**Rear brake caliper with parking lever, for a small car**

**Who needs it and why**
- Makers of small cars with solid rear discs need one unit that serves both the foot brake and the cable hand brake.
- It should need no adjusting between pad changes.

**Volume and cost**
- 50,000 a year of this hand.
- Middle-priced: cost matters, but after safety.

**Foot brake**
- At least 8 kN of clamp at 10 MPa.
- At most 1.0 cm³ of fluid per mm of piston travel.
- No permanent set at 16 MPa, the highest working pressure; burst above 35 MPa.
- Pads must release when the pedal does.

**Hand brake**
- At least 6 kN of clamp from 800 N of cable pull, within 20 mm of cable travel.
- The car's own ratchet holds the cable.

**Wear**
- Takes up 12 mm, both pads together, by itself.

**Room and mass**
- Within 165 mm of the disc's axis (wheel rim).
- At most 35 mm outboard of the disc's outer face (spokes) and 140 mm inboard of its inner face (suspension), with pads new or worn.
- At most 2.5 kg.

**Must fit**
- Disc 239 mm across, 9 mm thick.
- Pads 13 mm thick when new; the inner one has a peg 4.5 mm wide and 2 mm high on its back.
- Two guide pins on the car's carrier, which can slide or be locked, each taking an M8 bolt, 108 mm apart, on a line 118 mm from the disc's axis.
- Hose with M10 x 1 banjo bolt and flat washer.
- Cable with a 6 mm clevis pin; its sheath end fits a 16 mm hole.

**Environment**
- Road salt, water and brake dust, −40 to 120 °C; DOT 3 or 4 fluid.
- Can be bled on the car; delivered with the port closed.

**Maker**
- A brake-parts firm with moulding, pressing, forging, coating, machining, welding, heat treatment, casting and cold forming in house or nearby, and the usual suppliers of standard parts.

---

**1. What the loads are**

- Bore: 30 mm gives 7.1 kN at 10 MPa, which is too little. 38 mm takes 1.13 cm³ per mm, which is too much. I choose 34 mm: 908 mm², 9.08 kN and 0.91 cm³ per mm.
- At 16 MPa the bridge carries 16 × 908 = 14.5 kN.
- The hand brake's hard parts are sized for 8 kN.

**2. One piston and a sliding body**

The carrier's pins can slide, or be locked for a fixed caliper with opposed pistons. But the spokes leave 35 − 13 = 22 mm beyond a new outer pad. An outboard cylinder needs about 6 mm of wear travel, 12 mm of guide and seals and 6 mm of floor, 24 mm in all. It would also need a second parking drive. So one piston pushes the inner pad, and the body slides on the guide pins and pulls the outer pad with two fingers, at most 18.5 mm deep.

The jaw is 36.5 mm wide with the piston home. Disc and new pads take 35 mm.

**3. A bridge that doesn't open**

Aluminium has about 0.41 of ductile iron's stiffness. For equal bending the 16.6 mm finger root would grow by a third to 22.3 mm, and with its 1.5 mm relief it would pass the 22 mm available. The body is therefore ductile iron, EN-GJS-500-7.

The bridge's underside lies 124 mm from the disc's axis, 4.5 mm clear of the rim. Two ribs flank a window. At their thinnest, near the cylinder, they are about 27 × 18 mm each: 14,530 × 25 / (2 × 27 × 18² / 6) plus 15 MPa of tension is about 140 MPa. The jaw's corners raise this, so both have an 8 mm radius, and the fingers' root is milled to remove the casting skin.

**4. Turning cable pull into thrust**

A ball ramp has less friction, but its three balls would carry 2.7 kN each in hardened tracks that must match in depth. A cross shaft with one off-centre pocket and a ball-ended strut needs no matched tracks.

The pocket is 2.5 mm off centre and the lever 33.5 mm long. A 30° swing gives 2 × 2.5 × sin 15° = 1.29 mm of thrust travel for 2 × 33.5 × sin 15° = 17.3 mm at the clevis pin. With friction of 0.1, the full-swing thrust is about (26.8 − 1.3) N·m / 3.4 mm = 7.5 kN. At the start the cable pulls less squarely, which leaves about 6.6 kN. A 4 mm offset would give only about 5.2 kN.

The shaft runs in two lined bushes, the more loaded at 8,000 × 9 / 16.5 / (15 × 8) = 36 MPa. The 4.8 mm strut carries 442 MPa, so it is hardened bearing steel. It also keeps the shaft in.

**5. Growing longer as the pads wear**

The strut pushes a sleeve piston, which pushes a bolt, a nut and the brake piston. The bolt must unscrew by itself when the pads wear, yet not turn under thrust.

- **Thread:** 10 mm, four starts, 10 mm lead. Its slope is 10 / (π × 8.9) = 0.36, so a 70 N spring can spin it. A single start of 2.5 mm lead has a slope of 0.09 and would lock at a friction of 0.1.
- **Cone clutch:** the bolt's head seats in the sleeve piston at 20° to the axis. Even with a frictionless thread it holds above a friction of 1.59 / 23.8 = 0.07.
- **Key pin:** the thread's back-drive is about 8.8 N·m at 8 kN. A 3.5 mm pin, 10.5 mm off the axis, takes it as 840 N.
- **Take-up:** worn pads let the piston draw the bolt off its cone, and the bolt spins on a thrust bearing until it seats again. A spacer stops the lift at 1.8 mm, with the tail seal still in its bore.
- **Bridge flex is not wear:** pressure on the sealed 10 mm tail holds the bolt down. Above (170 − 70) / 78.5 = 1.27 MPa the 170 N nut spring yields instead.

**6. Fluid in, dirt out**

All rubber is EPDM, which suits glycol fluid. The square piston seal leans into a chamfer of its groove and draws the piston back when pressure falls. An O-ring seals the sleeve piston, a cup seal the bolt's tail, and a cone the bleed screw. Separate boots cover the piston and the cam shaft.

**7. Lever, stop and cable**

The lever is 4 mm plate on a hexagon with one corner cut off, so it fits one way only. A tall M10 nut clamps it, and the return spring coils round that nut. One pressed pin stops the lever at both ends and anchors the spring. A 5 mm bracket holds the sheath.

**Making, at 50,000 a year**

- Body: sand cast, machined in five holdings, zinc plated. It needs draft, machining stock, and a notch between the fingers for the boring tools.
- Lever and bracket: progressive dies. Their bends have inside radii of 0.8 thicknesses, so the S355 must be the cold-forming grade S355MC.
- Cam shaft, sleeve piston, adjusting bolt and nut: cold formed in 16MnCr5 and case hardened. The shaft's thread stays soft.
- Piston and spacer: cold extruded C10C; the piston is ground and chromed.
- Stop pin and bleed screw: cold headed 23MnB4, hardened and plated.
- Strut: cold formed 100Cr6, hardened and ground.
- Spring cover: drawn DC01.
- Springs: coiled wire.
- Seals, boots and bleed cap: compression moulded.
- Port plug: injection moulded HDPE.
- Bought: bushes, key pin, thrust bearing, O-ring, circlips, shim washer, spring washer, M10 nut, M6 flange bolts.

**Assembly**

1. Press the bushes and cam boot into the body.
2. Clamp the lever on the cam shaft, slide the shaft in, and press in the stop pin.
3. Fit key pin, O-ring and greased strut to the sleeve piston and push it up the bore. The key pin finds its hole before the O-ring grips.
4. Add the bolt with its cup seal, then bearing, spacer, spring, cover and large circlip.
5. Fit the piston seal, then the boot's outer bead.
6. Fit nut, spring, washer and small circlip in the piston. Pass it through the boot and screw it home.
7. Hook on the return spring and bolt on the bracket.
8. Fit the bleed screw and cap, test with air, and plug the port.

**Check against the brief**

- Clamp at 10 MPa: met, 9.08 kN less about 0.2 kN for the nut spring, against 8 kN.
- Fluid: met, 0.91 cm³ per mm of the 1.0 allowed.
- No set at 16 MPa: to be tested. I estimate a peak of 275 MPa at the fingers' root against a yield of 320 MPa. A proof load of 1.5 times would take that surface past yield; if one is asked for, the root must be thickened into the 3.5 mm left outboard.
- Burst above 35 MPa: to be tested.
- Pad release: to be tested; I expect 0.1 to 0.2 mm.
- Parking clamp: to be tested; 6.6 to 7.5 kN by calculation. Thread play, which is also the pads' running clearance, takes 0.2 of the 1.29 mm, and the rest must cover flex.
- Cable travel: met, about 17 mm of 20.
- Wear: travel met. 12 mm plus the 1.5 mm of slack at new pads leaves 9.5 mm of full thread engaged. That the bolt turns by itself against its seal's drag is to be tested.
- Radius from the disc's axis: met, about 147 mm of 165.
- Outboard: met, 31.5 mm of 35 with new pads.
- Inboard: met, about 124 mm of 140 with worn pads and the lever swung.
- Mass: met, 2.13 kg of 2.5.
- Disc, pads, pins, hose and cable: met. The rim has 4.5 mm of room, the peg a 5 × 2.5 mm slot, and the M8 bolts 8.5 mm holes, 108 mm apart and 118 mm from the disc's axis. The port is M10 x 1, the cable's holes 6.3 and 16 mm. Pads over 13.75 mm would not go in.
- Temperature, salt and dust: to be tested.
- Bleeding: to be tested on the car, since the bleed screw must lie high as mounted.
- Closed port: met, by the plug, whose 16.5 mm cap covers the 10.2 mm mouth.
- Cost: not costed.

Trade-offs I accept: the piston's face reaches 1.5 mm past the disc's rim, and only its bolts locate the cable bracket. Still open: the clutch cone works wet with brake fluid, and a slip would release the hand brake. Tests before release must show friction above 0.07, or the cone needs a smaller angle. The body's machined edges must be deburred before plating.

design.py (build123d, millimetres) builds the pieces and their assembly, and ends with product, the parts list, where each made piece names the folder of its shop programs. Its other words: bodies: what moves as one, the first standing still; joins: how the copies of a body hold; joints: a tree, each at 0 in the pose drawn; holds_by: the pair that keeps a setting, or hand, or load; stops: copies that meet at the end of a range; followers: pushed along until they touch; springs: their two ends; order: each copy with the way it comes from, and how far; show: about six seconds of the product at work; stands: false if it is held, hung or bolted down; mounted: what a wall, door or bench holds; comes_out: pulls right out; bends: pressed aside as the other moves; part_of: the larger machine; yearly: how many are made in a year; spec: the ratings, loads, sizes and flows of such a product; lead: screwed in along its way. Part 1 of 2:

FILE: design.py
"""Rear brake caliper with a parking lever, standing on its fingers; z is the axis of the bore."""
import functools
import math

from build123d import *


UP = (Align.CENTER, Align.CENTER, Align.MIN)
DOWN = (Align.CENTER, Align.CENTER, Align.MAX)
POINT = 0.6  # height of a 118 degree drill point, for each mm of radius

# Casting
STOCK = 1.5  # on faces that are machined
DRAFT = 0.03  # for each mm of depth; the casting is drawn along y
FINGER_Z, MOUTH_Z = 18.5, 58  # the two faces of the jaw
ROOT_R, RELIEF = 8, 1.5  # both corners of the jaw; the fingers' root is milled below the pad's seat, to 1 past the disc's rim
DISC_Y, JAW_R = 105, 124  # axis of a 239 mm disc, underside of the bridge
CROWN_R = 90
BRIDGE = [  # z, half width, crown, half width of the channel, its floor; thickest over the fingers' root
    (-4, 31, -28, 6, -25), (0, 34.5, -33.5, 7, -30), (4, 36, -37.5, 8, -33), (8, 36.5, -40.5, 8.5, -34.5), (12, 36.5, -42, 8.5, -34.5), (16, 36.5, -42, 8.5, -34.5),
    (52, 37.5, -38, 9.5, -33.5), (60, 37.5, -40, 9.5, -34.5), (68, 37.5, -40, 9, -35), (72, 36, -38.5, 8.5, -33), (84, 27.5, -30, 7, -23), (104, 17, -15, 7, -11.5)]
BRIDGE_BACK = -5
WINDOW_W, WINDOW_Z, SEAT_TOP, SEAT_FLOOR = 19.5, (14.5, 55), 68, -32.5  # the window, and the shallow seat above it
FINGER_TIP, FINGERS_W, NOTCH_R, HEEL_Y = 10, 70, 22, -23
MARK_Z, MARK_SIZE = 103, (13, 9)  # pad for the foundry's mark
BARREL = [(26.5, 73, 4), (23, 80, 6), (23, 111, 14), (19, 125, 5), (0, 127)]  # r, z, blend
EAR_X, EAR_Y, EAR_Z, EAR_R, EAR_T, EAR_HOLE = 54, -13, 90, 10, 11.5, 8.5  # for two M8 guide pin bolts
EAR_NOTCH_R, EAR_NOTCH_DEPTH, EAR_NOTCH_ANGLE = 4, 1.5, -45  # for the fixture
EAR_FOOT, SAW_W = 42, 8  # where the side mill that faces the ears stops, and its width
ARM = [(16, -27, 66, 5.5), (25, -25, 66, 5), (34, -23, 69, 4), (43, -21, 77.5, 2.5), (52, -20.5, 79.5, 1.5)]  # x, front, underside, slope

# Bore
BORE, SHOULDER_Z = 34, 111.5
BOOT_BORE, BOOT_BORE_Z = 42, 71
BOOT_GROOVE, SEAL_GROOVE, CLIP_GROOVE = (45, 64, 3), (39.6, 74, 4), (35.7, 108.5, 1.6)  # d, z, width; the seal fills 84% of its groove
ROLL_BACK = 0.5  # chamfer of the seal's groove: the seal leans into it, and draws the piston back
CHAMBER, CHAMBER_Z = 31, 120
SLEEVE_BORE, SLEEVE_BORE_Z, SLEEVE_LEAD_IN = 14, 138, 0.7
KEY_R, KEY_D, KEY_L = 10.5, 3.5, 14  # the pin that keeps the sleeve piston from turning; it enters before the O-ring grips
KEY_HOLE, KEY_HOLE_Z, KEY_LEAD_IN = 4, 129.5, 0.4  # far enough from the bore's wall for the drill's chuck
KEY_FLOOR = 2  # the pin's seat in the sleeve piston is blind, and stays clear of the clutch cone
PEG_R, PEG_D = 11.5, 2.5  # hole for the peg of the fitting tool; too small to take the pin

# Ports
INLET_ANGLES, INLET_AT = (210, 63), (-24, -22.5, 130.5)  # round the bore, down from upright
INLET_BOSS, PORT_SEAT = 19, 20
PRONGS, PRONG_ARC, PRONG_H = (-172, -76), 48, 7.5  # they locate the hose
PLUG_ANGLE, PLUG_D, PLUG_RIBS, PLUG_CRUSH = 128, 8.9, 6, 0.1  # only its ribs grip, in the inlet's lead-in
INLET_D, INLET_PITCH, INLET_THREAD, INLET_DEPTH = 10, 1, 13, 15  # M10 x 1 banjo bolt
INLET_LEAD, INLET_LEAD_DEPTH, INLET_WAY, INLET_WAY_DEPTH = 10.2, 2.5, 4, 30
BLEED_ANGLE, BLEED_R, BLEED_Z = 210, 35, 105.5
BLEED_D, BLEED_PITCH, BLEED_THREAD, BLEED_DRILL, BLEED_DEPTH, BLEED_WAY = 8, 1.25, 11.5, 6.8, 15.5, 3
WEB = [(0.5, 1, 15), (-8, 12, 20), (-18, 10, 26)]  # from the bleed boss up to the inlet: z, rise, width

# Cam housing; x points back, y up and z along the cam shaft
SKEW, CAM_Z, SWING = 25, 141.5, 30
CAM_OFFSET = 2.5  # of the strut's seat from the shaft's axis
HOUSING_R, HOUSING_END, HOUSING_FACE, FACE_FOOT = 14.5, -17, 15.5, -16.5
CAM_D, BUSH_D, BUSH_L, BUSH_LEAD_IN, CAM_FLOOR = 15, 17, 8, 0.5, -13
RECESS_D, RECESS_DEPTH = 22, 3
STOP_R, STOP_ANGLE, STOP_D, STOP_L, STOP_IN, STOP_HOLE, STOP_BOSS = 20, -13, 6, 20.5, 10, 5.97, 14
STOP_LEAD_IN, STOP_HEAD_D, STOP_HEAD_H = 1.2, 10, 2.5  # the head keeps the spring's hook on
LUG_FACE, LUG_T, LUG_BOLTS, LUG_BOLT_D = 9.5, 12, [(31, -42.5), (31, -26.5)], 6
LUG_SEAT, LUG_SEAT_W = (-62, -23), 18

# Lever and bracket
PLATE, BEND_R = 4, 3.2
LEVER_Z, LEVER_ANGLE = 19, 225
CRANK_X, CRANK_ANGLE = 13.5, 75
ARM_EDGES, CLEVIS, CLEVIS_D = (-16, 2), (33.5, 0), 6.3
DRIVE_HOLE, DRIVE_AF, DRIVE_L, DRIVE_TIP = 11, 10.85, 3.8, 10  # the lever slips on a chamfered hexagon of the shaft, and the nut clamps it
NUT_D, NUT_PITCH, NUT_AF, NUT_H, WASHER_T = 10, 1.5, 17, 15, 2.2
BRACKET_T, BRACKET_R, BRACKET_ANGLE, BRACKET_REACH, BRACKET_H = 5, 4, -13, 49.5, 33.5
BRACKET_SIDES, EYE, EYE_D = (-10, 11), (-0.5, 19.5), 16
WIRE, COIL_R, COIL_PITCH, COIL_TURNS, COIL_Z = 2.3, 12.25, 2.7, 5, 24.3
HOOK_X, HOOK_Z, HOOK_R = 23.5, 26.5, 3.75  # where the spring takes hold of the lever

# Piston and adjuster
PISTON_D, PISTON_Z, PISTON_L, PISTON_BORE = 33.92, 55, 49, 25
SERVICE_STROKE = 1.5  # pads and bridge give so much under the pedal
SLOT_W, SLOT_DEPTH = 5, 2.5
NECK_D, NECK_Z, NECK_W = 29, 4, 2.5  # groove for the boot
FLOOR, SOCKET_AF, SOCKET_DEPTH, FLANGE_AF = 8, 20, 4, 19.7
ADJUSTER_D, ADJUSTER_LEAD, ADJUSTER_STARTS = 10, 10, 4  # trapezoidal, steep enough to spin under the bolt spring
BOLT_D, BOLT_ROOT, NUT_BORE, NUT_ROOT, NUT_RELIEF = 9.85, 7.5, 8, 10.5, 11
GROOVE_FLOOR, THREAD_ANGLE = 0.95, 30  # leaves 0.2 of play, the pads' running clearance
RUN_OUT, RUN_OUT_CHAMFER, RUN_OUT_R = (7.2, 28, 9), 1.3, 1  # d, z, width
ADJUSTER_NUT_L, ADJUSTER_NUT_D, FLANGE_T, FLANGE_R, NUT_THREAD = 26, 14.5, 5, 0.8, 13.5
NUT_SPRING, BOLT_SPRING = (22, 2.5, 16), (17.2, 1.8, 12.5)  # outside, wire, fitted length
SHIM_T, SMALL_CLIP_T, LARGE_CLIP_T = 1, 1.2, 1.5
THRUST_D, THRUST_T, RACE_T, THRUST_SEAT, THRUST_SEAT_L = 18, 5.5, 1.5, 9.98, 3
SPACER_BORE, SPACER_D, SPACER_T = 10.2, 13, 1.2
LIFT = 1.8  # of the bolt, until the spacer meets the cover; the cup seal is then still 1.4 inside its bore
HEAD_Z, TAIL_D, TAIL_END = 47, 9.94, 61
CLUTCH_D, CLUTCH_ANGLE, CLUTCH_GRIP, CLUTCH_DEPTH = 17, 20, 2, 2.6  # the cone that keeps the bolt from spinning
CUP_GROOVE, CUP_L = (6.6, 56.2, 3.2), 2.9  # d, z, width
COVER_T, COVER_BORE, COVER_FLANGE, COVER_HOLE, COVER_R, COVER_NOTCHES = 0.8, 20, 33.4, 10.8, 1.6, 4
SLEEVE_Z, SLEEVE_D, SLEEVE_L, SLEEVE_FLANGE, SLEEVE_FLANGE_T = 112.5, 13.95, 20, 29, 7
TAIL_BORE, TAIL_BORE_Z, RING_GROOVE = 10, 12, (10.8, 14.5, 2.7)
VENT_D, VENT_R = 1.2, 4  # beside the strut's seat
SEAT_D, SEAT_Z, STRUT_D, STRUT_L, POCKET_ANGLE = 5, 17.15, 4.8, 17.5, 18
SHAFT_D, SHAFT_END, SHAFT_NECK, SHAFT_THREAD_Z, SHAFT_TIP = 14.97, -12.5, 9, 24, 39.5  # 15 f7, for the bushes

# Bleed screw
BLEED_AF, BLEED_HEX_Z, BLEED_HEX_H, BLEED_L = 8, 19, 5, 33
NOSE_R, NOSE_L, BLEED_CROSS_D, BLEED_CROSS_Z = 2.85, 6, 1.5, 4.5
CAP_GROOVE = (5.8, BLEED_HEX_Z + BLEED_HEX_H, 3)  # d, z, width

CAM = Rot(0, 0, -SKEW) * Pos(0, CAM_OFFSET, CAM_Z) * Plane.YZ.location
INLET = Pos(INLET_AT) * Rot(0, 0, INLET_ANGLES[0]) * Rot(0, INLET_ANGLES[1], 0)
BLEED = Rot(0, 0, BLEED_ANGLE) * Pos(BLEED_R, 0, BLEED_Z) * Rot(0, 90, 0)
RECESS_FLOOR = HOUSING_FACE - RECESS_DEPTH
ADJUSTER_Z = PISTON_Z + FLOOR
PISTON_GROOVE = (26.2, FLOOR + FLANGE_T + NUT_SPRING[2] + SHIM_T - 0.1, 1.3)  # d, z, width
THRUST_Z = ADJUSTER_Z + HEAD_Z - THRUST_T
COVER_Z = THRUST_Z - SPACER_T - BOLT_SPRING[2] - COVER_T
COVER_H = CLIP_GROOVE[1] + LARGE_CLIP_T + COVER_T - COVER_Z


def polar(r, angle):
    return r * math.cos(math.radians(angle)), r * math.sin(math.radians(angle))


def outline(corners):
    """A face from corners (x, y) or (x, y, radius)."""
    face = Face(Wire.make_polygon([c[:2] for c in corners]))
    for x, y, *radius in corners:
        if radius:
            face = face.fillet_2d(radius[0], [face.vertices().sort_by_distance((x, y, 0))[0]])
    return face if face.normal_at().Z > 0 else -face


def turned(corners):
    """A solid of revolution from corners (r, z) or (r, z, radius)."""
    with BuildPart() as part:
        with BuildSketch(Plane.XZ):
            add(outline(corners))
        revolve(axis=Axis.Z)
    return part.part


def groove(r, d, z, width):
    """Corners of a groove in a wall of radius r, going up."""
    return [(r, z), (d / 2, z), (d / 2, z + width), (r, z + width)]


def ring(bore, outside, height):
    return turned([(bore / 2, 0), (outside / 2, 0), (outside / 2, height), (bore / 2, height)])


def lead_in(r, flare, z, way=1):
    """Corners of a 30 degree chamfer at the mouth of a hole of radius r, which goes up (or down) from z."""
    return [(r + flare, z), (r, z + way * flare * math.sqrt(3))]


STOP = polar(STOP_R, STOP_ANGLE)


def bridge():
    """The bridge with its two ribs and the channel between them, lofted through even steps."""
    with BuildPart() as part:
        for z in range(BRIDGE[0][0], BRIDGE[-1][0] + 1, 4):
            low, high = next(rows for rows in zip(BRIDGE, BRIDGE[1:]) if z <= rows[1][0])
            _, half, crown, channel, floor = (a + (b - a) * (z - low[0]) / (high[0] - low[0]) for a, b in zip(low, high))
            rib, bow = channel + floor - crown - 1, 1 / (2 * CROWN_R)
            edge = crown + bow * half**2
            flank = half - DRAFT * (BRIDGE_BACK - edge) / 2
            side = [(channel, floor, 2.5), (rib, crown + bow * rib**2, 2.5), ((rib + half) / 2, crown + bow * rib * half, min(40, 3 * (half - rib - 5))),
                    (flank, edge, 3), (half, (edge + BRIDGE_BACK) / 2, 20), (flank, BRIDGE_BACK, 3)]
            with BuildSketch(Plane.XY.offset(z)):
                add(outline(side + [(-x, *rest) for x, *rest in side[::-1]]))
        loft()
        with BuildSketch(Plane.YZ):  # the end, drafted both ways from the heel
            add(outline([(HEEL_Y - 20, 20 * DRAFT), (HEEL_Y, 0), (HEEL_Y + 20, 20 * DRAFT), (HEEL_Y + 20, -10), (HEEL_Y - 20, -10)]))
        extrude(amount=50, both=True, mode=Mode.SUBTRACT)
    return part.part


def fingers():
    """The plate that backs the outer pad, tapered to its tips."""
    with BuildPart() as part:
        with BuildSketch(Plane.YZ):
            add(outline([(HEEL_Y, 0.5), (-8, 1, 20), (FINGER_TIP, 5, 3), (FINGER_TIP, FINGER_Z + 4), (HEEL_Y, FINGER_Z + 4)]))
        extrude(amount=FINGERS_W, both=True)
        with BuildSketch(Plane.XY.offset(-1)):
            with Locations((0, HEEL_Y - 1)):
                Trapezoid(FINGERS_W, 50, 88, align=(Align.CENTER, Align.MIN))
        extrude(amount=30, mode=Mode.INTERSECT)
        fillet(part.edges().filter_by(Axis.X, reverse=True).filter_by(lambda e: e.center().Z < FINGER_Z and e.center().Y > HEEL_Y + 1), 2.5)
    return part.part


def jaw():
    """The room for the disc and the pads, as cast."""
    face, hub = FINGER_Z + STOCK, 70
    return Pos(0, DISC_Y) * Rot(0, 0, 90) * turned([
        (0, face - 0.5), (hub, face - 0.5), (JAW_R, face + 0.5, ROOT_R),
        (JAW_R, MOUTH_Z - 0.5, ROOT_R), (hub, MOUTH_Z + 0.7), (0, MOUTH_Z + 0.7)])


def arm():
    """The right ear on its arm."""
    top, back, middle = EAR_Z - 0.5, BRIDGE_BACK - 1, Pos(EAR_X, EAR_Y, EAR_Z - EAR_T / 2)
    lean, cast = DRAFT * (back - EAR_Y), EAR_T / 2 + STOCK
    with BuildPart() as part:
        for x, front, low, slope in ARM:
            with BuildSketch(Plane.YZ.offset(x)):
                add(outline([(front, low + DRAFT * (EAR_Y - front), 2), (EAR_Y, low, 20), (back, low + lean, 2), (back, top - lean, 2), (EAR_Y - 1, top, 4), (front, top - slope, 2)]))
        loft()
        add(middle * turned([(0, -cast - 0.5), (EAR_R, -cast), (EAR_R, cast), (0, cast + 0.5)]))
        fillet(part.edges(Select.NEW), 3)
        with Locations(middle * Rot(0, 0, EAR_NOTCH_ANGLE) * Pos(EAR_R + EAR_NOTCH_R - EAR_NOTCH_DEPTH, 0, 0) * Rot(90, 0, 0)):
            Cylinder(EAR_NOTCH_R, 2 * EAR_R, mode=Mode.SUBTRACT)
    return part.part


def housing():
    """The cam housing, in the cam shaft's frame."""
    with BuildPart() as part:
        with BuildSketch(Plane.XY.offset(HOUSING_FACE + STOCK)):
            with BuildLine():
                CenterArc((0, 0), HOUSING_R, 0, 180)
                Polyline((-HOUSING_R, 0), (-HOUSING_R, -35), (HOUSING_R - 5, -35), (HOUSING_R, 0))
            make_face()
        extrude(amount=HOUSING_END - HOUSING_FACE - STOCK, taper=2)
        for end, radius in ((0, 4), (-1, 1.4)):
            fillet(part.faces().sort_by(Axis.Z)[end].edges().filter_by(lambda e: e.center().Y > -30), radius)
    return part.part


def barrel():
    """The cylinder with the cam housing, the inlet boss and the bracket's lug."""
    (lug_x, low), (_, high) = LUG_BOLTS
    with BuildPart() as part:
        add(turned([(0, MOUTH_Z - STOCK), (BARREL[0][0], MOUTH_Z - STOCK), *BARREL]))
        add(CAM * housing())
        fillet(part.edges(Select.NEW), 4)
        with Locations((0, 0, CHAMBER_Z + 1)):
            Cone(17.5, 10, 23, align=UP)  # wall round the sleeve piston
        fillet(part.edges(Select.NEW), 5)
        with Locations(INLET * Pos(0, 0, STOCK)):
            Cylinder(INLET_BOSS / 2, 34, align=DOWN)
        fillet(part.edges(Select.NEW), 4)
        with BuildPart() as lug:
            with BuildSketch(Plane(CAM).offset(LUG_FACE + STOCK)):
                add(outline([(5, low - 9), (lug_x + 8, low - 8, 7), (lug_x + 8, high + 8, 7), (5, high + 9)]))
            extrude(amount=-LUG_T - STOCK)
            fillet(lug.edges(), 1.4)
        fillet(part.edges(Select.NEW), 3)
        with BuildPart() as boss:  # of the stop pin
            with BuildSketch(Plane(CAM).offset(HOUSING_FACE + STOCK)):
                SlotCenterPoint((STOP_R / 2, STOP[1]), STOP, STOP_BOSS)
            extrude(amount=-17)
            fillet(boss.faces().sort_by(Axis(CAM))[0].edges(), 3)
        fillet(part.edges(Select.NEW), 2)
        with BuildSketch(Plane.XY.offset(CAM_Z + HOUSING_R + 0.5)):  # pad for the fixture
            with Locations(Rot(0, 0, -SKEW) * Pos(HOUSING_END + 4, CAM_OFFSET)):
                RectangleRounded(5, 6, 1.5)
        extrude(amount=-7, taper=-8)
        fillet(part.faces().sort_by(Axis.Z)[-1].edges(), 0.8)
    return part.part


@functools.cache
def casting():
    """The body as it is cast, before its bore is cored."""
    ear = arm()
    with BuildPart() as part:
        add(barrel())
        add(bridge())
        fillet(part.edges(Select.NEW).filter_by(lambda e: e.center().Z > MOUTH_Z), 2)
        add([ear, ear.mirror(Plane.YZ)])
        fillet(part.edges(Select.NEW), 3)
        with Locations(BLEED * Pos(0, 0, STOCK)):
            Cone(15.5, 8.5, 20, align=DOWN)
        fillet(part.edges(Select.NEW), 2)
        with BuildPart():
            for z, rise, width in WEB:
                with BuildSketch(Plane(BLEED).offset(z)):
                    with Locations((-rise / 2, 0)):
                        SlotCenterToCenter(rise, width)
            loft()
            for angle in PRONGS:
                with BuildSketch(Plane(INLET * Rot(0, 0, angle) * Plane.XZ.location)):
                    add(outline([(8, -22), (13.3, -22), (12.8, PRONG_H, 1.5), (8.3, PRONG_H)]))
                revolve(axis=Axis(INLET), revolution_arc=PRONG_ARC)
            with BuildSketch(Plane.XZ.offset(BARREL[1][0] + 0.5)):
                with Locations((0, MARK_Z)):
                    RectangleRounded(*MARK_SIZE, 2)
            extrude(amount=-3, taper=-20)
            add(fingers())
        with BuildPart(mode=Mode.SUBTRACT):
            add(jaw())
            with BuildSketch():  # notch between the fingers, and on along the bridge for the boring tools
                with BuildLine():
                    bow = CenterArc((0, 0), NOTCH_R, 182, 176)
                    Polyline(bow @ 1, bow @ 1 + (bow % 1) * 30, bow @ 0 - (bow % 0) * 30, bow @ 0)
                make_face()
            extrude(amount=MOUTH_Z - ROOT_R, both=True)
            with BuildSketch(Plane.XZ.offset(17)):  # window
                with Locations((0, sum(WINDOW_Z) / 2)):
                    RectangleRounded(WINDOW_W - 0.6, WINDOW_Z[1] - WINDOW_Z[0], 3)
            extrude(amount=25, taper=-1.5)
            with BuildSketch(Plane.XZ.offset(-SEAT_FLOOR)):
                with Locations((0, SEAT_TOP - 10)):
                    RectangleRounded(WINDOW_W - 3, 20, 3)
            extrude(amount=8, taper=-20)
    return part.part

def stock():
    """All that the machines cut from the casting."""
    r = BORE / 2
    with BuildPart() as cuts:
        with Locations((0, DISC_Y, FINGER_Z)):  # face of the fingers, and their root
            Cylinder(JAW_R - ROOT_R, SAW_W, align=UP, rotation=(0, 0, 90))
            with Locations((0, 0, ROOT_R - RELIEF)):
                Torus(JAW_R - ROOT_R, ROOT_R, rotation=(0, 0, 90))
        with Locations(*[(side * (EAR_FOOT + 20), EAR_Y, z) for side in (-1, 1) for z in (EAR_Z, EAR_Z - EAR_T - SAW_W)]):
            Box(40, 40, SAW_W, align=UP)
        with Locations((-EAR_X, EAR_Y, EAR_Z), (EAR_X, EAR_Y, EAR_Z)):
            Cylinder(EAR_HOLE / 2, EAR_T, align=DOWN)
        add(turned([
            (0, MOUTH_Z - 10), (BOOT_BORE / 2, MOUTH_Z - 10), *groove(BOOT_BORE / 2, *BOOT_GROOVE), (BOOT_BORE / 2, BOOT_BORE_Z), (r, BOOT_BORE_Z),
            (r, SEAL_GROOVE[1] - ROLL_BACK), (r + ROLL_BACK, SEAL_GROOVE[1]), *groove(r, *SEAL_GROOVE)[1:],
            *groove(r, *CLIP_GROOVE), (r, SHOULDER_Z), (CHAMBER / 2, SHOULDER_Z), (CHAMBER / 2, CHAMBER_Z), *lead_in(SLEEVE_BORE / 2, SLEEVE_LEAD_IN, CHAMBER_Z),
            (SLEEVE_BORE / 2, SLEEVE_BORE_Z - 0.5), (SLEEVE_BORE / 2 - 0.25, SLEEVE_BORE_Z - 0.5), (SLEEVE_BORE / 2 - 0.25, SLEEVE_BORE_Z), (0, SLEEVE_BORE_Z)]))
        add(Rot(0, 0, -SKEW) * Pos(-KEY_R, 0) * turned([(0, CHAMBER_Z), *lead_in(KEY_HOLE / 2, KEY_LEAD_IN, CHAMBER_Z), (KEY_HOLE / 2, KEY_HOLE_Z), (0, KEY_HOLE_Z)]))
        add(CAM * turned([(0, HOUSING_FACE), (RECESS_D / 2, HOUSING_FACE), (RECESS_D / 2, RECESS_FLOOR), *lead_in(BUSH_D / 2, BUSH_LEAD_IN, RECESS_FLOOR, -1),
                          (BUSH_D / 2, CAM_FLOOR), (0, CAM_FLOOR)]))
        with Locations(CAM):
            with Locations((0, FACE_FOOT, HOUSING_FACE)):
                Box(70, 40, 10, align=(Align.CENTER, Align.MIN, Align.MIN))
            with Locations((*STOP, HOUSING_FACE)):  # the stop pin is pressed to the floor
                Cylinder(STOP_HOLE / 2, STOP_IN - 0.5, align=DOWN)
                Cylinder(STOP_D / 2 - 0.1, STOP_IN, align=DOWN)
            with Locations(*[(*xy, LUG_FACE) for xy in LUG_BOLTS]):
                Cylinder(LUG_BOLT_D / 2, LUG_T + 1, align=DOWN)
        with BuildSketch(Plane(CAM).offset(LUG_FACE)):  # seat of the bracket
            with Locations((LUG_BOLTS[0][0], sum(LUG_SEAT) / 2)):
                SlotCenterToCenter(LUG_SEAT[1] - LUG_SEAT[0], LUG_SEAT_W, rotation=90)
        extrude(amount=30)
        tap, drill, way = INLET_D / 2, (INLET_D - INLET_PITCH) / 2, INLET_WAY / 2
        add(INLET * turned([
            (0, 12), (PORT_SEAT / 2, 12), (PORT_SEAT / 2, 0), (INLET_LEAD / 2, 0), (INLET_LEAD / 2, -INLET_LEAD_DEPTH),
            (tap, -INLET_LEAD_DEPTH), (tap, -INLET_THREAD), (drill, -INLET_THREAD), (drill, -INLET_DEPTH),
            (way, -INLET_DEPTH - (drill - way) * POINT), (way, -INLET_WAY_DEPTH), (0, -INLET_WAY_DEPTH - way * POINT)]))
        tap, drill, way = BLEED_D / 2, BLEED_DRILL / 2, BLEED_WAY / 2
        add(BLEED * turned([
            (0, 3), (PORT_SEAT / 2, 3), (PORT_SEAT / 2, 0), (tap, 0), (tap, -BLEED_THREAD), (drill, -BLEED_THREAD), (drill, drill * POINT - BLEED_DEPTH),
            (way, way * POINT - BLEED_DEPTH), (way, r - BLEED_R - 1), (0, r - BLEED_R - 1)]))
    return cuts.part


def make_body():
    with BuildPart() as body:
        add(casting())
        add(stock(), mode=Mode.SUBTRACT)
    return body.part


# Lever: the stop pin stands between a tab and a lobe, whose back slopes to clear the cast shoulder of the cylinder
PIN_HALF = math.degrees(math.asin(STOP_D / 2 / STOP_R))
TAB_ANGLE = STOP_ANGLE + 360 - LEVER_ANGLE + PIN_HALF
LOBE_ANGLE = TAB_ANGLE - 2 * PIN_HALF - SWING
LEVER_HUB = [(11.5, ARM_EDGES[1], 2), (11.5, 8, 4), (6.5, 21, 2), (*polar(23, LOBE_ANGLE), 2), (*polar(14, LOBE_ANGLE), 2), (*polar(14, TAB_ANGLE), 2),
             (*polar(24, TAB_ANGLE), 2), (*polar(24, TAB_ANGLE + 20), 2), (-13, 3, 3), (-13, -12.5, 12), (11, ARM_EDGES[0], 10)]
LEVER_ARM = [(27, ARM_EDGES[0], 4), (48, 6, 4), (27, 8.5, 3), (26.5, ARM_EDGES[1], 2)]
CRANK_RUN = (2 * BEND_R + PLATE) * math.sin(math.radians(CRANK_ANGLE)) + PLATE * math.cos(math.radians(CRANK_ANGLE))
CRANK_RISE = (2 * BEND_R + PLATE) * (1 - math.cos(math.radians(CRANK_ANGLE))) + PLATE * math.sin(math.radians(CRANK_ANGLE))


def drive(across):
    """A hexagon with one corner cut off, so that the lever fits its shaft one way only."""
    key = across / 2 / math.cos(math.radians(15))
    return outline([(*corner, 0.6) for corner in (polar(key, -15), polar(key, 15), *[polar(across / math.sqrt(3), 60 * k) for k in range(1, 6)])])


def make_lever():
    outer, inner = (r * math.tan(math.radians(CRANK_ANGLE / 2)) for r in (BEND_R + PLATE, BEND_R))
    end = CRANK_X + CRANK_RUN
    with BuildPart() as lever:
        with BuildSketch(Plane.XZ):
            add(outline([(-30, 0), (CRANK_X + outer, 0, BEND_R + PLATE), (end - inner, CRANK_RISE, BEND_R), (50, CRANK_RISE),
                         (50, CRANK_RISE + PLATE), (end - outer, CRANK_RISE + PLATE, BEND_R + PLATE), (CRANK_X + inner, PLATE, BEND_R), (-30, PLATE)]))
        extrude(amount=30, both=True)
        with BuildSketch():
            add(outline(LEVER_HUB + LEVER_ARM))
            add(drive(DRIVE_HOLE), mode=Mode.SUBTRACT)
            with Locations(CLEVIS):
                Circle(CLEVIS_D / 2, mode=Mode.SUBTRACT)
        extrude(amount=CRANK_RISE + PLATE, mode=Mode.INTERSECT)
    return lever.part


BRACKET_HOLES = [(0, 0), polar(math.dist(*LUG_BOLTS), 90 - BRACKET_ANGLE)]
BRACKET_FOOT = [(7, BRACKET_SIDES[1], 5), (2.5, 25.5, 6), (-13.5, 22, 6), (-6, BRACKET_SIDES[0], 6)]
BRACKET_EYE = [(BRACKET_SIDES[0], 10, 2), (-13.5, 13.5, 3), (-11.5, BRACKET_H, 3), (12.5, BRACKET_H, 3), (BRACKET_SIDES[1], 9.5)]  # y, z; it widens only after the bend


def make_cable_bracket():
    with BuildPart() as bracket:
        with BuildSketch(Plane.XZ):
            add(outline([(-20, 0), (BRACKET_REACH + BRACKET_T, 0, BRACKET_R + BRACKET_T), (BRACKET_REACH + BRACKET_T, BRACKET_H),
                         (BRACKET_REACH, BRACKET_H), (BRACKET_REACH, BRACKET_T, BRACKET_R), (-20, BRACKET_T)]))
        extrude(amount=30, both=True)
        with BuildPart(mode=Mode.INTERSECT):
            with BuildSketch():
                add(outline([*BRACKET_FOOT, (BRACKET_REACH, BRACKET_SIDES[0]), (BRACKET_REACH, BRACKET_SIDES[1])]))
                with Locations(*BRACKET_HOLES):
                    Circle(LUG_BOLT_D / 2 + 0.3, mode=Mode.SUBTRACT)
            extrude(amount=BRACKET_H)
            with BuildSketch(Plane.YZ.offset(BRACKET_REACH)):
                add(outline([(BRACKET_SIDES[1], 0), (BRACKET_SIDES[0], 0), *BRACKET_EYE]))
                with Locations(EYE):
                    Circle(EYE_D / 2, mode=Mode.SUBTRACT)
            extrude(amount=BRACKET_T)
    return bracket.part


# Return spring: each leg leaves the coil on a tangent
PIN_HOOK_R = (STOP_D + WIRE) / 2
COIL_START = STOP_ANGLE + math.degrees(math.acos((COIL_R + PIN_HOOK_R) / STOP_R))
HOOK = Vector(HOOK_X, ARM_EDGES[1] + WIRE / 2).rotate(Axis.Z, LEVER_ANGLE - COIL_START)
COIL_ANGLE = COIL_TURNS * 360 + math.degrees(math.atan2(HOOK.Y, HOOK.X) - math.acos(COIL_R / HOOK.length)) % 360


def spring_legs():
    """The coil, and the corners of the legs at the stop pin and at the lever."""
    coil = Edge.make_helix(COIL_PITCH, COIL_PITCH * COIL_ANGLE / 360, COIL_R, center=(0, 0, COIL_Z))
    heel = coil @ 0 - (0, math.sqrt(STOP_R**2 - (COIL_R + PIN_HOOK_R) ** 2) + PIN_HOOK_R, 0)
    knee, toe = HOOK + (0, 0, (coil @ 1).Z), HOOK + (0, 0, HOOK_Z)
    return coil, [heel + (PIN_HOOK_R + 3, 0, 0), heel, coil @ 0], [coil @ 1, knee, toe, toe + Vector(polar(8, LEVER_ANGLE - COIL_START - 90))]


def make_return_spring():
    coil, first, last = spring_legs()
    with BuildPart() as spring:
        with BuildLine() as path:
            FilletPolyline(*first, radius=PIN_HOOK_R)
            add(coil)
            FilletPolyline(*last, radius=HOOK_R)
        with BuildSketch(Plane(first[0], z_dir=first[1] - first[0])):
            Circle(WIRE / 2)
        sweep(path=path.wire())
    return spring.part


STOP_TIP = [(0, -STOP_L), (STOP_D / 2 - 0.3, -STOP_L)]
STOP_HEAD = [(STOP_HEAD_D / 2, 0), (STOP_HEAD_D / 2, STOP_HEAD_H - 0.8), (STOP_HEAD_D / 2 - 0.8, STOP_HEAD_H), (0, STOP_HEAD_H)]


def make_stop_pin():
    return turned([*STOP_TIP, (STOP_D / 2, STOP_LEAD_IN - STOP_L), (STOP_D / 2, 0), *STOP_HEAD])


SHAFT_DRIVE = Rot(0, 0, LEVER_ANGLE + SWING / 2) * drive(DRIVE_AF)


def make_cam_shaft():
    r, lip = SHAFT_D / 2, polar(10, POCKET_ANGLE - 90)
    with BuildPart() as shaft:
        add(turned([(0, SHAFT_END), (r - 0.7, SHAFT_END), (r, SHAFT_END + 1.2), (r, LEVER_Z), (SHAFT_NECK / 2, LEVER_Z),
                    (SHAFT_NECK / 2, SHAFT_THREAD_Z), (NUT_D / 2, SHAFT_THREAD_Z + 0.5), (NUT_D / 2, SHAFT_TIP - 1), (NUT_D / 2 - 1, SHAFT_TIP), (0, SHAFT_TIP)]))
        with BuildPart():
            with BuildSketch(Plane.XY.offset(LEVER_Z)):
                add(SHAFT_DRIVE)
            extrude(amount=DRIVE_L)
            with Locations((0, 0, LEVER_Z)):  # lead-in for the lever
                Cone(DRIVE_TIP / 2 + DRIVE_L, DRIVE_TIP / 2, DRIVE_L, align=UP, mode=Mode.INTERSECT)
        with BuildPart(mode=Mode.SUBTRACT) as pocket:  # the strut swings in it
            with BuildSketch():
                Polygon((-CAM_OFFSET, 0), (-CAM_OFFSET - lip[0], lip[1]), (-CAM_OFFSET + lip[0], lip[1]), align=None)
                offset(amount=SEAT_D / 2)
            extrude(amount=SEAT_D / 2, both=True)
            fillet(pocket.edges().filter_by(Axis.Z, reverse=True), SEAT_D / 2 - 0.03)
    return shaft.part


def make_strut():
    with BuildPart() as strut:
        with BuildSketch(Plane.XZ):
            SlotOverall(STRUT_L, STRUT_D, rotation=90)
            split(bisect_by=Plane.YZ)
        revolve(axis=Axis.Z)
    return strut.part


def clutch(depth, mouth=0):
    """The point (r, z) of the clutch cone at a depth behind its mouth."""
    return CLUTCH_D / 2 - depth * math.tan(math.radians(CLUTCH_ANGLE)), mouth + depth


SLEEVE_MOUTH = [*lead_in(TAIL_BORE / 2, 0.5, CLUTCH_DEPTH)[::-1], clutch(CLUTCH_DEPTH), clutch(0)]


def make_sleeve_piston():
    r, rim = SLEEVE_D / 2, SLEEVE_FLANGE / 2
    with BuildPart() as sleeve:
        add(turned([*SLEEVE_MOUTH, (rim, 0, 0.5), (rim, SLEEVE_FLANGE_T, 0.5), (r, SLEEVE_FLANGE_T, 0.5), *groove(r, *RING_GROOVE), (r, SLEEVE_L - 1),
                    (r - 0.5, SLEEVE_L), (0, SLEEVE_L), (0, TAIL_BORE_Z), (TAIL_BORE / 2, TAIL_BORE_Z)]))
        with Locations((0, 0, SEAT_Z)):  # the socket holds the greased strut upright on its way in
            Sphere(SEAT_D / 2, mode=Mode.SUBTRACT)
            Cylinder(SEAT_D / 2, SLEEVE_L - SEAT_Z, align=UP, mode=Mode.SUBTRACT)
        with Locations((0, VENT_R)):
            Hole(VENT_D / 2)
        with Locations((PEG_R, 0)):
            Hole(PEG_D / 2)
        with Locations((-KEY_R, 0, KEY_FLOOR)):
            Cylinder(KEY_D / 2, SLEEVE_FLANGE_T - KEY_FLOOR, align=UP, mode=Mode.SUBTRACT)
            Cone(0, KEY_D / 2, KEY_D / 2 * POINT, align=DOWN, mode=Mode.SUBTRACT)
    return sleeve.part


def thread_grooves(floor, mouth, length, turn=0):
    """The grooves of the adjuster's trapezoidal thread, from the radius of their floor to that of their mouth."""
    half = GROOVE_FLOOR / 2 + abs(mouth - floor) * math.tan(math.radians(THREAD_ANGLE / 2))
    with BuildPart() as one:
        with BuildSketch(Plane.XZ):
            add(outline([(floor, -GROOVE_FLOOR / 2), (mouth, -half), (mouth, half), (floor, GROOVE_FLOOR / 2)]))
        sweep(path=Edge.make_helix(ADJUSTER_LEAD, ADJUSTER_LEAD, ADJUSTER_D / 2), is_frenet=True)
    pitch = ADJUSTER_LEAD / ADJUSTER_STARTS
    return [Pos(0, 0, k * pitch) * Rot(0, 0, turn) * one.part for k in range(-ADJUSTER_STARTS, round(length / pitch) + 1)]


ADJUSTER_CONE = [clutch(depth, SLEEVE_Z - ADJUSTER_Z) for depth in (-1, CLUTCH_GRIP)]
ADJUSTER_SEAT = [(BOLT_D / 2, HEAD_Z - THRUST_SEAT_L - 0.5), (THRUST_SEAT / 2, HEAD_Z - THRUST_SEAT_L), (THRUST_SEAT / 2, HEAD_Z, 0.2)]
ADJUSTER_HEAD = [(ADJUSTER_CONE[0][0], HEAD_Z), *ADJUSTER_CONE, (TAIL_D / 2, ADJUSTER_CONE[1][1])]
ADJUSTER_TIP = [(0, 0), (BOLT_D / 2 - 1.5, 0), (BOLT_D / 2, 1.5)]
ADJUSTER_TAIL = [(TAIL_D / 2, TAIL_END - 0.9), (TAIL_D / 2 - 0.5, TAIL_END), (0, TAIL_END)]


def make_adjusting_bolt():
    d, z, width = RUN_OUT
    with BuildPart() as bolt:
        add(turned([*ADJUSTER_TIP, (BOLT_D / 2, z - RUN_OUT_CHAMFER), (d / 2, z), (d / 2, z + width, RUN_OUT_R), (BOLT_D / 2, z + width),
                    *ADJUSTER_SEAT, *ADJUSTER_HEAD, *groove(TAIL_D / 2, *CUP_GROOVE), *ADJUSTER_TAIL]))
        for cut in thread_grooves(BOLT_ROOT / 2, ADJUSTER_D / 2 + 0.1, z):
            add(cut, mode=Mode.SUBTRACT)
    return bolt.part


NUT_CHAMFER = (NUT_RELIEF - NUT_BORE) / 2
NUT_INSIDE = [(NUT_RELIEF / 2, 0), (NUT_RELIEF / 2, ADJUSTER_NUT_L - NUT_THREAD), (NUT_BORE / 2, ADJUSTER_NUT_L - NUT_THREAD + NUT_CHAMFER),
              (NUT_BORE / 2, ADJUSTER_NUT_L - NUT_CHAMFER), (NUT_RELIEF / 2, ADJUSTER_NUT_L)]


def make_adjusting_nut():
    with BuildPart() as nut:
        with BuildSketch():
            RegularPolygon(FLANGE_AF / 2, 6, major_radius=False)
        extrude(amount=FLANGE_T)
        Cylinder(ADJUSTER_NUT_D / 2, ADJUSTER_NUT_L, align=UP)
        fillet(nut.edges().filter_by(GeomType.CIRCLE).sort_by(Axis.Z)[0], FLANGE_R)
        add(turned([(0, 0), *NUT_INSIDE, (0, ADJUSTER_NUT_L)]), mode=Mode.SUBTRACT)
        for cut in thread_grooves(NUT_ROOT / 2, NUT_BORE / 2 - 0.1, NUT_THREAD, 180 / ADJUSTER_STARTS):
            add(Pos(0, 0, ADJUSTER_NUT_L - NUT_THREAD) * cut, mode=Mode.SUBTRACT)
    return nut.part


def make_piston():
    r, inside = PISTON_D / 2, PISTON_BORE / 2
    with BuildPart() as piston:
        add(turned([(0, 0), (r - 1, 0), (r, 1), *groove(r, NECK_D, NECK_Z, NECK_W), (r, PISTON_L - 2), (r - 0.7, PISTON_L), (inside, PISTON_L),
                    *groove(inside, *PISTON_GROOVE)[::-1], (inside, FLOOR + SOCKET_DEPTH), (0, FLOOR + SOCKET_DEPTH)]))
        with BuildSketch(Plane.XY.offset(FLOOR)):
            RegularPolygon(SOCKET_AF / 2, 6, major_radius=False)
        extrude(amount=SOCKET_DEPTH, mode=Mode.SUBTRACT)
        with PolarLocations(0, 2, angular_range=180):  # for the pad's peg and the wind-back tool
            Box(BORE + 2, SLOT_W, SLOT_DEPTH, align=UP, mode=Mode.SUBTRACT)
    return piston.part


SPACER_L = SPACER_T + BOLT_SPRING[2] - LIFT
SPACER = [(SPACER_BORE / 2, -SPACER_L), (SPACER_D / 2, -SPACER_L), (SPACER_D / 2, -SPACER_T, 0.3), (THRUST_D / 2, -SPACER_T), (THRUST_D / 2, 0), (SPACER_BORE / 2, 0)]


def make_spacer():
    """Seats the bolt spring under the thrust bearing, and stops the bolt's lift without braking its spin."""
    return turned(SPACER)


COVER_INSIDE = [(COVER_BORE / 2, COVER_T, COVER_R), (COVER_BORE / 2, COVER_H, COVER_R + COVER_T)]
COVER_OUTSIDE = [(COVER_BORE / 2 + COVER_T, 0, COVER_R + COVER_T), (COVER_BORE / 2 + COVER_T, COVER_H - COVER_T, COVER_R)]


def make_spring_cover():
    with BuildPart() as cover:
        add(turned([(COVER_HOLE / 2, 0), *COVER_OUTSIDE, (COVER_FLANGE / 2, COVER_H - COVER_T), (COVER_FLANGE / 2, COVER_H),
                    *COVER_INSIDE[::-1], (COVER_HOLE / 2, COVER_T)]))
        with PolarLocations(COVER_FLANGE / 2 + 1, COVER_NOTCHES, start_angle=45):  # the fluid passes here
            Hole(5)
    return cover.part

def make_bleed_screw():
    r, top = BLEED_D / 2, BLEED_HEX_Z + BLEED_HEX_H
    with BuildPart() as screw:
        with BuildSketch(Plane.XY.offset(BLEED_HEX_Z)):
            RegularPolygon(BLEED_AF / 2, 6, major_radius=False)
        extrude(amount=BLEED_HEX_H)
        add(turned([(0, POINT), (1, POINT), (NOSE_R, NOSE_R * POINT), (NOSE_R, NOSE_L), (r, r - NOSE_R + NOSE_L), (r, BLEED_HEX_Z - 2), (3.5, BLEED_HEX_Z - 1.5), (3.5, top),
                    *groove(3.25, *CAP_GROOVE)[1:], (3.25, top + 6), (2.4, BLEED_L), (0, BLEED_L)]))
        add(turned([(0, BLEED_CROSS_Z - 1), (BLEED_WAY / 2, BLEED_CROSS_Z - 1 + BLEED_WAY / 2 * POINT), (BLEED_WAY / 2, BLEED_L), (0, BLEED_L)]), mode=Mode.SUBTRACT)
        with Locations(Pos(0, 0, BLEED_CROSS_Z) * Rot(90, 0, 0)):
            Cylinder(BLEED_CROSS_D / 2, r, align=UP, mode=Mode.SUBTRACT)
    return screw.part


def make_bleed_cap():
    return turned([(3.3, 0), (5.2, 0, 0.5), (5.6, 5, 12), (4.7, 11.5, 1.5), (0, 11.5), (0, 9.3), (2.5, 9.3), (3.3, 6), (3.3, 3.2), (2.85, 2.7), (2.85, 1)])


PLUG_TAB = [(6, 0), (11, 0, 4), (14, -2.6), (15.2, -1.2), (11.7, 1.8, 5.8), (6, 1.8)]


def make_shipping_plug():
    with BuildPart() as plug:
        add(turned([(0, -8), (PLUG_D / 2 - 0.4, -8, 0.8), (PLUG_D / 2, -3.2), (INLET_D / 2 - 0.1, -2.2), (INLET_D / 2 - 0.1, 0), (8.25, 0),
                    (8.2, 1.8, 0.9), (3.7, 1.8, 0.8), (2.9, -6.8, 0.5), (0, -6.8)]))
        with BuildSketch():
            with PolarLocations(INLET_LEAD / 2, PLUG_RIBS):
                Rectangle(1, 0.6)
            Circle(INLET_LEAD / 2 + PLUG_CRUSH, mode=Mode.INTERSECT)
        extrude(amount=-2.2)
        with BuildSketch(Plane.XZ):
            add(outline(PLUG_TAB))
        extrude(amount=2.75, both=True)
    return plug.part


# Seals, drawn at their free size (their seats squeeze them), and inner springs
def make_piston_seal():
    return ring(33.4, 39.8, 3)


def make_piston_boot():
    """Two folds, which unroll to 21 mm as the pads wear."""
    return turned([(13.7, -0.15), (17.9, -0.15, 1), (17.9, 10.7, 0.34), (18.6, 10.7, 0.34), (18.6, 2, 1.14), (20.9, 2, 1.14), (20.9, 4.8), (22.7, 4.8), (22.7, 8.2),
                   (20.1, 8.2), (20.1, 2.8, 0.34), (19.4, 2.8, 0.34), (19.4, 11.5, 1.14), (17.1, 11.5, 1.14), (17.1, 2.65), (13.7, 2.65)])


def make_cup_seal():
    """Fitted with silicone grease; its lips flare well past bore and groove, and its heel doesn't press, so that the bolt can spin."""
    return turned([(3.05, 0), (3.75, 0), (4, 1.5), (4.3, 1.5), (4.6, 0), (5.3, 0), (4.95, 1.9), (4.95, CUP_L), (3.3, CUP_L), (3.3, 1.9)])


def make_cam_boot():
    """One lip runs on the shaft, and a thin one presses 0.6 on the lever."""
    r, lever = RECESS_D / 2 + 0.15, LEVER_Z - RECESS_FLOOR
    return turned([(8, 0), (r - 0.5, 0), (r, 0.8), (r, RECESS_DEPTH), (12.5, RECESS_DEPTH), (12.5, lever - 0.7, 1), (10.4, lever - 1.2), (11.2, lever + 0.6), (10.2, lever + 0.6),
                   (8.5, RECESS_DEPTH + 1), (7.2, RECESS_DEPTH), (7.2, RECESS_DEPTH - 1)])


def make_nut_spring():
    outside, wire, fitted = NUT_SPRING
    return ring(outside - 2 * wire, outside, fitted)


def make_bolt_spring():
    outside, wire, fitted = BOLT_SPRING
    return ring(outside - 2 * wire, outside, fitted)


# Bought parts
def make_circlip(groove_d, thickness, width, lug, gap, hole):
    """DIN 472, sprung into its groove."""
    r = groove_d / 2
    with BuildPart() as clip:
        with BuildSketch():
            Circle(r)
            with Locations((0, -0.2 * width)):
                Circle(r - 0.8 * width, mode=Mode.SUBTRACT)
            with PolarLocations(r - lug / 2, 2, start_angle=-90 - (turn := math.degrees((gap + lug) / 2 / (r - lug / 2))), angular_range=4 * turn):
                Circle(lug / 2 - 0.05)
                Circle(hole / 2, mode=Mode.SUBTRACT)
            Rectangle(gap + 1, groove_d, align=(Align.CENTER, Align.MAX), mode=Mode.SUBTRACT)
        extrude(amount=thickness)
    return clip.part


def make_key_pin():
    r = KEY_D / 2
    return turned([(r / 2, 0), (r - 0.2, 0), (r, 0.8), (r, KEY_L - 0.8), (r - 0.2, KEY_L), (r / 2, KEY_L)])


def make_thrust_bearing():
    """Two washers and the cage between them; the lower washer is clear of the shaft."""
    bore, rim, cage = ADJUSTER_D / 2, THRUST_D / 2, THRUST_T - 2 * RACE_T
    return turned([(bore + 0.1, 0), (rim, 0), *groove(rim, THRUST_D - 1, RACE_T, cage), (rim, THRUST_T), (bore, THRUST_T, 0.2), (bore, RACE_T + cage), (bore + 0.1, RACE_T)])


def hexagon(across, height):
    """A hexagon head with its top corners turned off."""
    with BuildPart() as head:
        with BuildSketch():
            RegularPolygon(across / 2, 6, major_radius=False)
        extrude(amount=height)
        Cone(0.475 * across + 1.732 * height, 0.475 * across, height, align=UP, mode=Mode.INTERSECT)
    return head.part


def make_parking_nut():
    with BuildPart() as nut:
        add(hexagon(NUT_AF, NUT_H))
        with Locations((0, 0, NUT_H)):
            CounterSinkHole(NUT_D / 2, NUT_D / 2 + 0.4, counter_sink_angle=90)
    return nut.part


def make_spring_washer():
    with BuildPart() as washer:
        add(ring(10.2, 18.1, WASHER_T))
        with Locations(Location((9, 0, WASHER_T / 2), (30, 0, 0))):
            Box(9, 0.5, 9, mode=Mode.SUBTRACT)
    return washer.part


def make_bracket_bolt():
    with BuildPart() as bolt:
        add(hexagon(10, 6.6))
        add(turned([(0, -16), (2.3, -16), (LUG_BOLT_D / 2, -15), (LUG_BOLT_D / 2, 0), (7.1, 0), (7.1, 1.1), (4.9, 2), (0, 2)]))
    return bolt.part


def at(frame, *point):
    return list((frame * Pos(*point)).position)


def along(frame):
    return list(Plane(frame).z_dir)


LEVER = CAM * Rot(0, 0, LEVER_ANGLE) * Pos(0, 0, LEVER_Z)
SHAFT = CAM * Rot(0, 0, -SWING / 2)
SLEEVE = Pos(0, 0, SLEEVE_Z) * Rot(0, 0, -SKEW)
SEAT_A, SEAT_B = Vector(at(SHAFT, -CAM_OFFSET, 0, 0)), Vector(at(SLEEVE, 0, 0, SEAT_Z))
BRACKET = CAM * Pos(*LUG_BOLTS[0], LUG_FACE) * Rot(0, 0, BRACKET_ANGLE)
SCREW = BLEED * Pos(0, 0, -BLEED_DEPTH)
SPRING = CAM * Rot(0, 0, COIL_START)
NUT_SPRING_Z = ADJUSTER_Z + FLANGE_T
STROKE = 2 * polar(CAM_OFFSET, SWING / 2)[1]

if __name__ == "__main__":
    bush, bolt = ring(CAM_D, BUSH_D, BUSH_L), make_bracket_bolt()
    assembly = Compound(children=[
        Location() * make_body(),  # Body-1
        *[CAM * Pos(0, 0, z) * bush for z in (CAM_FLOOR, RECESS_FLOOR - 1 - BUSH_L)],  # Bush
        CAM * Pos(0, 0, RECESS_FLOOR) * make_cam_boot(),  # Cam boot-1
        CAM * Pos(*STOP, HOUSING_FACE - STOP_IN + STOP_L) * make_stop_pin(),  # Stop pin-1
        SHAFT * make_cam_shaft(),  # Cam shaft-1
        LEVER * make_lever(),  # Lever-1
        LEVER * Pos(0, 0, PLATE) * make_spring_washer(),  # Spring washer-1
        LEVER * Pos(0, 0, PLATE + WASHER_T) * make_parking_nut(),  # Parking nut-1
        SPRING * make_return_spring(),  # Return spring-1
        BRACKET * make_cable_bracket(),  # Cable bracket-1
        *[CAM * Pos(*xy, LUG_FACE + BRACKET_T) * bolt for xy in LUG_BOLTS],  # Bracket bolt
        Plane((SEAT_A + SEAT_B) / 2, z_dir=SEAT_A - SEAT_B).location * make_strut(),  # Strut-1
        SLEEVE * make_sleeve_piston(),  # Sleeve piston-1
        SLEEVE * Pos(-KEY_R, 0, KEY_FLOOR) * make_key_pin(),  # Key pin-1
        SLEEVE * Pos(0, 0, RING_GROOVE[1] + RING_GROOVE[2] / 2) * Torus(6.25, 1),  # O-ring-1
        Pos(0, 0, ADJUSTER_Z) * make_adjusting_bolt(),  # Adjusting bolt-1
        Pos(0, 0, ADJUSTER_Z + sum(CUP_GROOVE[1:]) - CUP_L) * make_cup_seal(),  # Cup seal-1
        Pos(0, 0, THRUST_Z) * make_thrust_bearing(),  # Thrust bearing-1
        Pos(0, 0, THRUST_Z) * make_spacer(),  # Spacer-1
        Pos(0, 0, COVER_Z + COVER_T) * make_bolt_spring(),  # Bolt spring-1
        Pos(0, 0, COVER_Z) * make_spring_cover(),  # Spring cover-1
        Pos(0, 0, CLIP_GROOVE[1]) * Rot(0, 0, 45) * make_circlip(CLIP_GROOVE[0], LARGE_CLIP_T, 3.3, 5.4, 7, 2.5),  # Large circlip-1
        Pos(0, 0, PISTON_Z) * make_piston(),  # Piston-1
        Pos(0, 0, ADJUSTER_Z) * make_adjusting_nut(),  # Adjusting nut-1
        Pos(0, 0, NUT_SPRING_Z) * make_nut_spring(),  # Nut spring-1
        Pos(0, 0, NUT_SPRING_Z + NUT_SPRING[2]) * ring(17, 24, SHIM_T),  # Spring seat washer-1
        Pos(0, 0, NUT_SPRING_Z + NUT_SPRING[2] + SHIM_T) * make_circlip(PISTON_GROOVE[0], SMALL_CLIP_T, 2.7, 4.5, 5.2, 2),  # Small circlip-1
        Pos(0, 0, SEAL_GROOVE[1] + 0.2) * make_piston_seal(),  # Piston seal-1
        Pos(0, 0, PISTON_Z + NECK_Z) * make_piston_boot(),  # Piston boot-1
        SCREW * make_bleed_screw(),  # Bleed screw-1
        SCREW * Pos(0, 0, BLEED_HEX_Z + BLEED_HEX_H) * make_bleed_cap(),  # Bleed cap-1
        INLET * Rot(0, 0, PLUG_ANGLE) * make_shipping_plug(),  # Shipping plug-1
    ])


def made(name, material, finish, **more):
    return {name: {"folder": name.lower().replace(" ", "_"), "material": material, "finish": finish, **more}}


def bought(name, kind, material, finish, grams, **more):
    return {name: {"bought": kind, "material": material, "finish": finish, "grams": grams, **more}}


def thread(male, d, pitch, start, end, frame=Location(), **more):
    return {"male": male, "d": d, "pitch": pitch, "from": at(frame, 0, 0, start), "to": at(frame, 0, 0, end), **more}


CASE, EPDM = "case-hardening steel 16MnCr5", "rubber EPDM"
CABLE_PULL, PRESSURE = 800, 160  # N, bar
product = {
    "name": "Rear brake caliper with parking lever",
    "yearly": 50000,
    "part_of": "rear disc brake of a car",
    "stands": False,
    "mounted": ["Body-1"],  # it floats on the car's two guide pins
    "pieces": {
        **made("Body", "ductile iron", "zinc steel", threads=[  # EN-GJS-500-7
            thread(False, INLET_D, INLET_PITCH, -INLET_LEAD_DEPTH, -INLET_THREAD, INLET),
            thread(False, BLEED_D, BLEED_PITCH, 0, -BLEED_THREAD, BLEED),
            *[thread(False, LUG_BOLT_D, 1, LUG_FACE, LUG_FACE - LUG_T, CAM * Pos(*xy)) for xy in LUG_BOLTS]]),
        # Lever and bracket need the cold-forming grade S355MC (EN 10149-2) for their tight bends
        **made("Lever", "structural steel S355", "zinc steel"),
        **made("Cable bracket", "structural steel S355", "zinc steel"),
        **made("Return spring", "spring steel", "zinc steel", flexible=True),
        **made("Cam shaft", CASE, "zinc steel", threads=[thread(True, NUT_D, NUT_PITCH, SHAFT_THREAD_Z, SHAFT_TIP)]),
        **made("Stop pin", "bolt steel 23MnB4", "zinc steel"),
        **made("Strut", "bearing steel 100Cr6", "steel"),
        **made("Sleeve piston", CASE, "steel"),
        **made("Adjusting bolt", CASE, "steel"),
        **made("Adjusting nut", CASE, "steel"),
        **made("Piston", "cold-heading steel C10C", "chrome"),
        **made("Spacer", "cold-heading steel C10C", "steel"),
        **made("Spring cover", "steel DC01", "steel"),
        **made("Nut spring", "spring steel", "steel"),
        **made("Bolt spring", "spring steel", "steel"),
        **made("Bleed screw", "bolt steel 23MnB4", "zinc steel", threads=[thread(True, BLEED_D, BLEED_PITCH, NOSE_L, BLEED_HEX_Z - 2)]),
        **made("Piston seal", EPDM, "black rubber"),
        **made("Piston boot", EPDM, "black rubber"),
        **made("Cup seal", EPDM, "black rubber"),
        **made("Cam boot", EPDM, "black rubber"),
        **made("Bleed cap", EPDM, "black rubber"),
        **made("Shipping plug", "HDPE", "#f0b010 plastic"),
        **bought("Bush", "wrapped composite bush 15 x 17 x 8", "mild steel strip with sintered bronze and PTFE lining", "tin-plated steel", 3),
        **bought("Key pin", "coiled spring pin ISO 8748 3.5 x 14, heavy duty", "spring steel", "spring steel", 0.8),
        **bought("Spring washer", "spring lock washer M10, DIN 127 B, 10.2 x 18.1 x 2.2", "spring steel", "zinc steel", 2.6),
        **bought("Parking nut", "tall hexagon nut M10, DIN 6330, 17 across flats, class 10", "steel, class 10", "zinc steel", 20, threads=[thread(False, NUT_D, NUT_PITCH, 0, NUT_H)]),
        **bought("Bracket bolt", "hex flange bolt M6 x 16, class 8.8, zinc plated, DIN 6921, with locking patch", "steel, class 8.8", "zinc steel", 8.2, threads=[thread(True, LUG_BOLT_D, 1, -2, -16)]),
        **bought("O-ring", "O-ring 10.5 x 2, EPDM 80", EPDM, "black rubber", 0.2),
        **bought("Thrust bearing", "miniature thrust ball bearing F10-18M, 10 x 18 x 5.5", "bearing steel 100Cr6", "ground steel", 5.5),
        **bought("Spring seat washer", "shim ring 17 x 24 x 1, steel, DIN 988", "steel strip, cold rolled", "steel", 1.8),
        **bought("Large circlip", "bore circlip DIN 472 34 x 1.5, groove 35.7 x 1.6", "spring steel", "blackened spring steel", 3.2, flexible=True),
        **bought("Small circlip", "bore circlip DIN 472 25 x 1.2, groove 26.2 x 1.3", "spring steel", "blackened spring steel", 1.5, flexible=True),
    },
    "bodies": {
        "body": ["Body-1"],
        "lever": ["Cam shaft-1", "Lever-1", "Spring washer-1", "Parking nut-1"],
        "sleeve": ["Sleeve piston-1", "Key pin-1", "O-ring-1", "Strut-1"],  # the strut rocks 0.4 degrees in its seats
        "race": ["Spacer-1", "Thrust bearing-1"],
        "bolt": ["Adjusting bolt-1", "Cup seal-1"],
        "nut": ["Adjusting nut-1"],
        "piston": ["Piston-1", "Nut spring-1", "Spring seat washer-1", "Small circlip-1"],
        "bleeder": ["Bleed screw-1", "Bleed cap-1"],  # the cap is pulled off before bleeding
    },
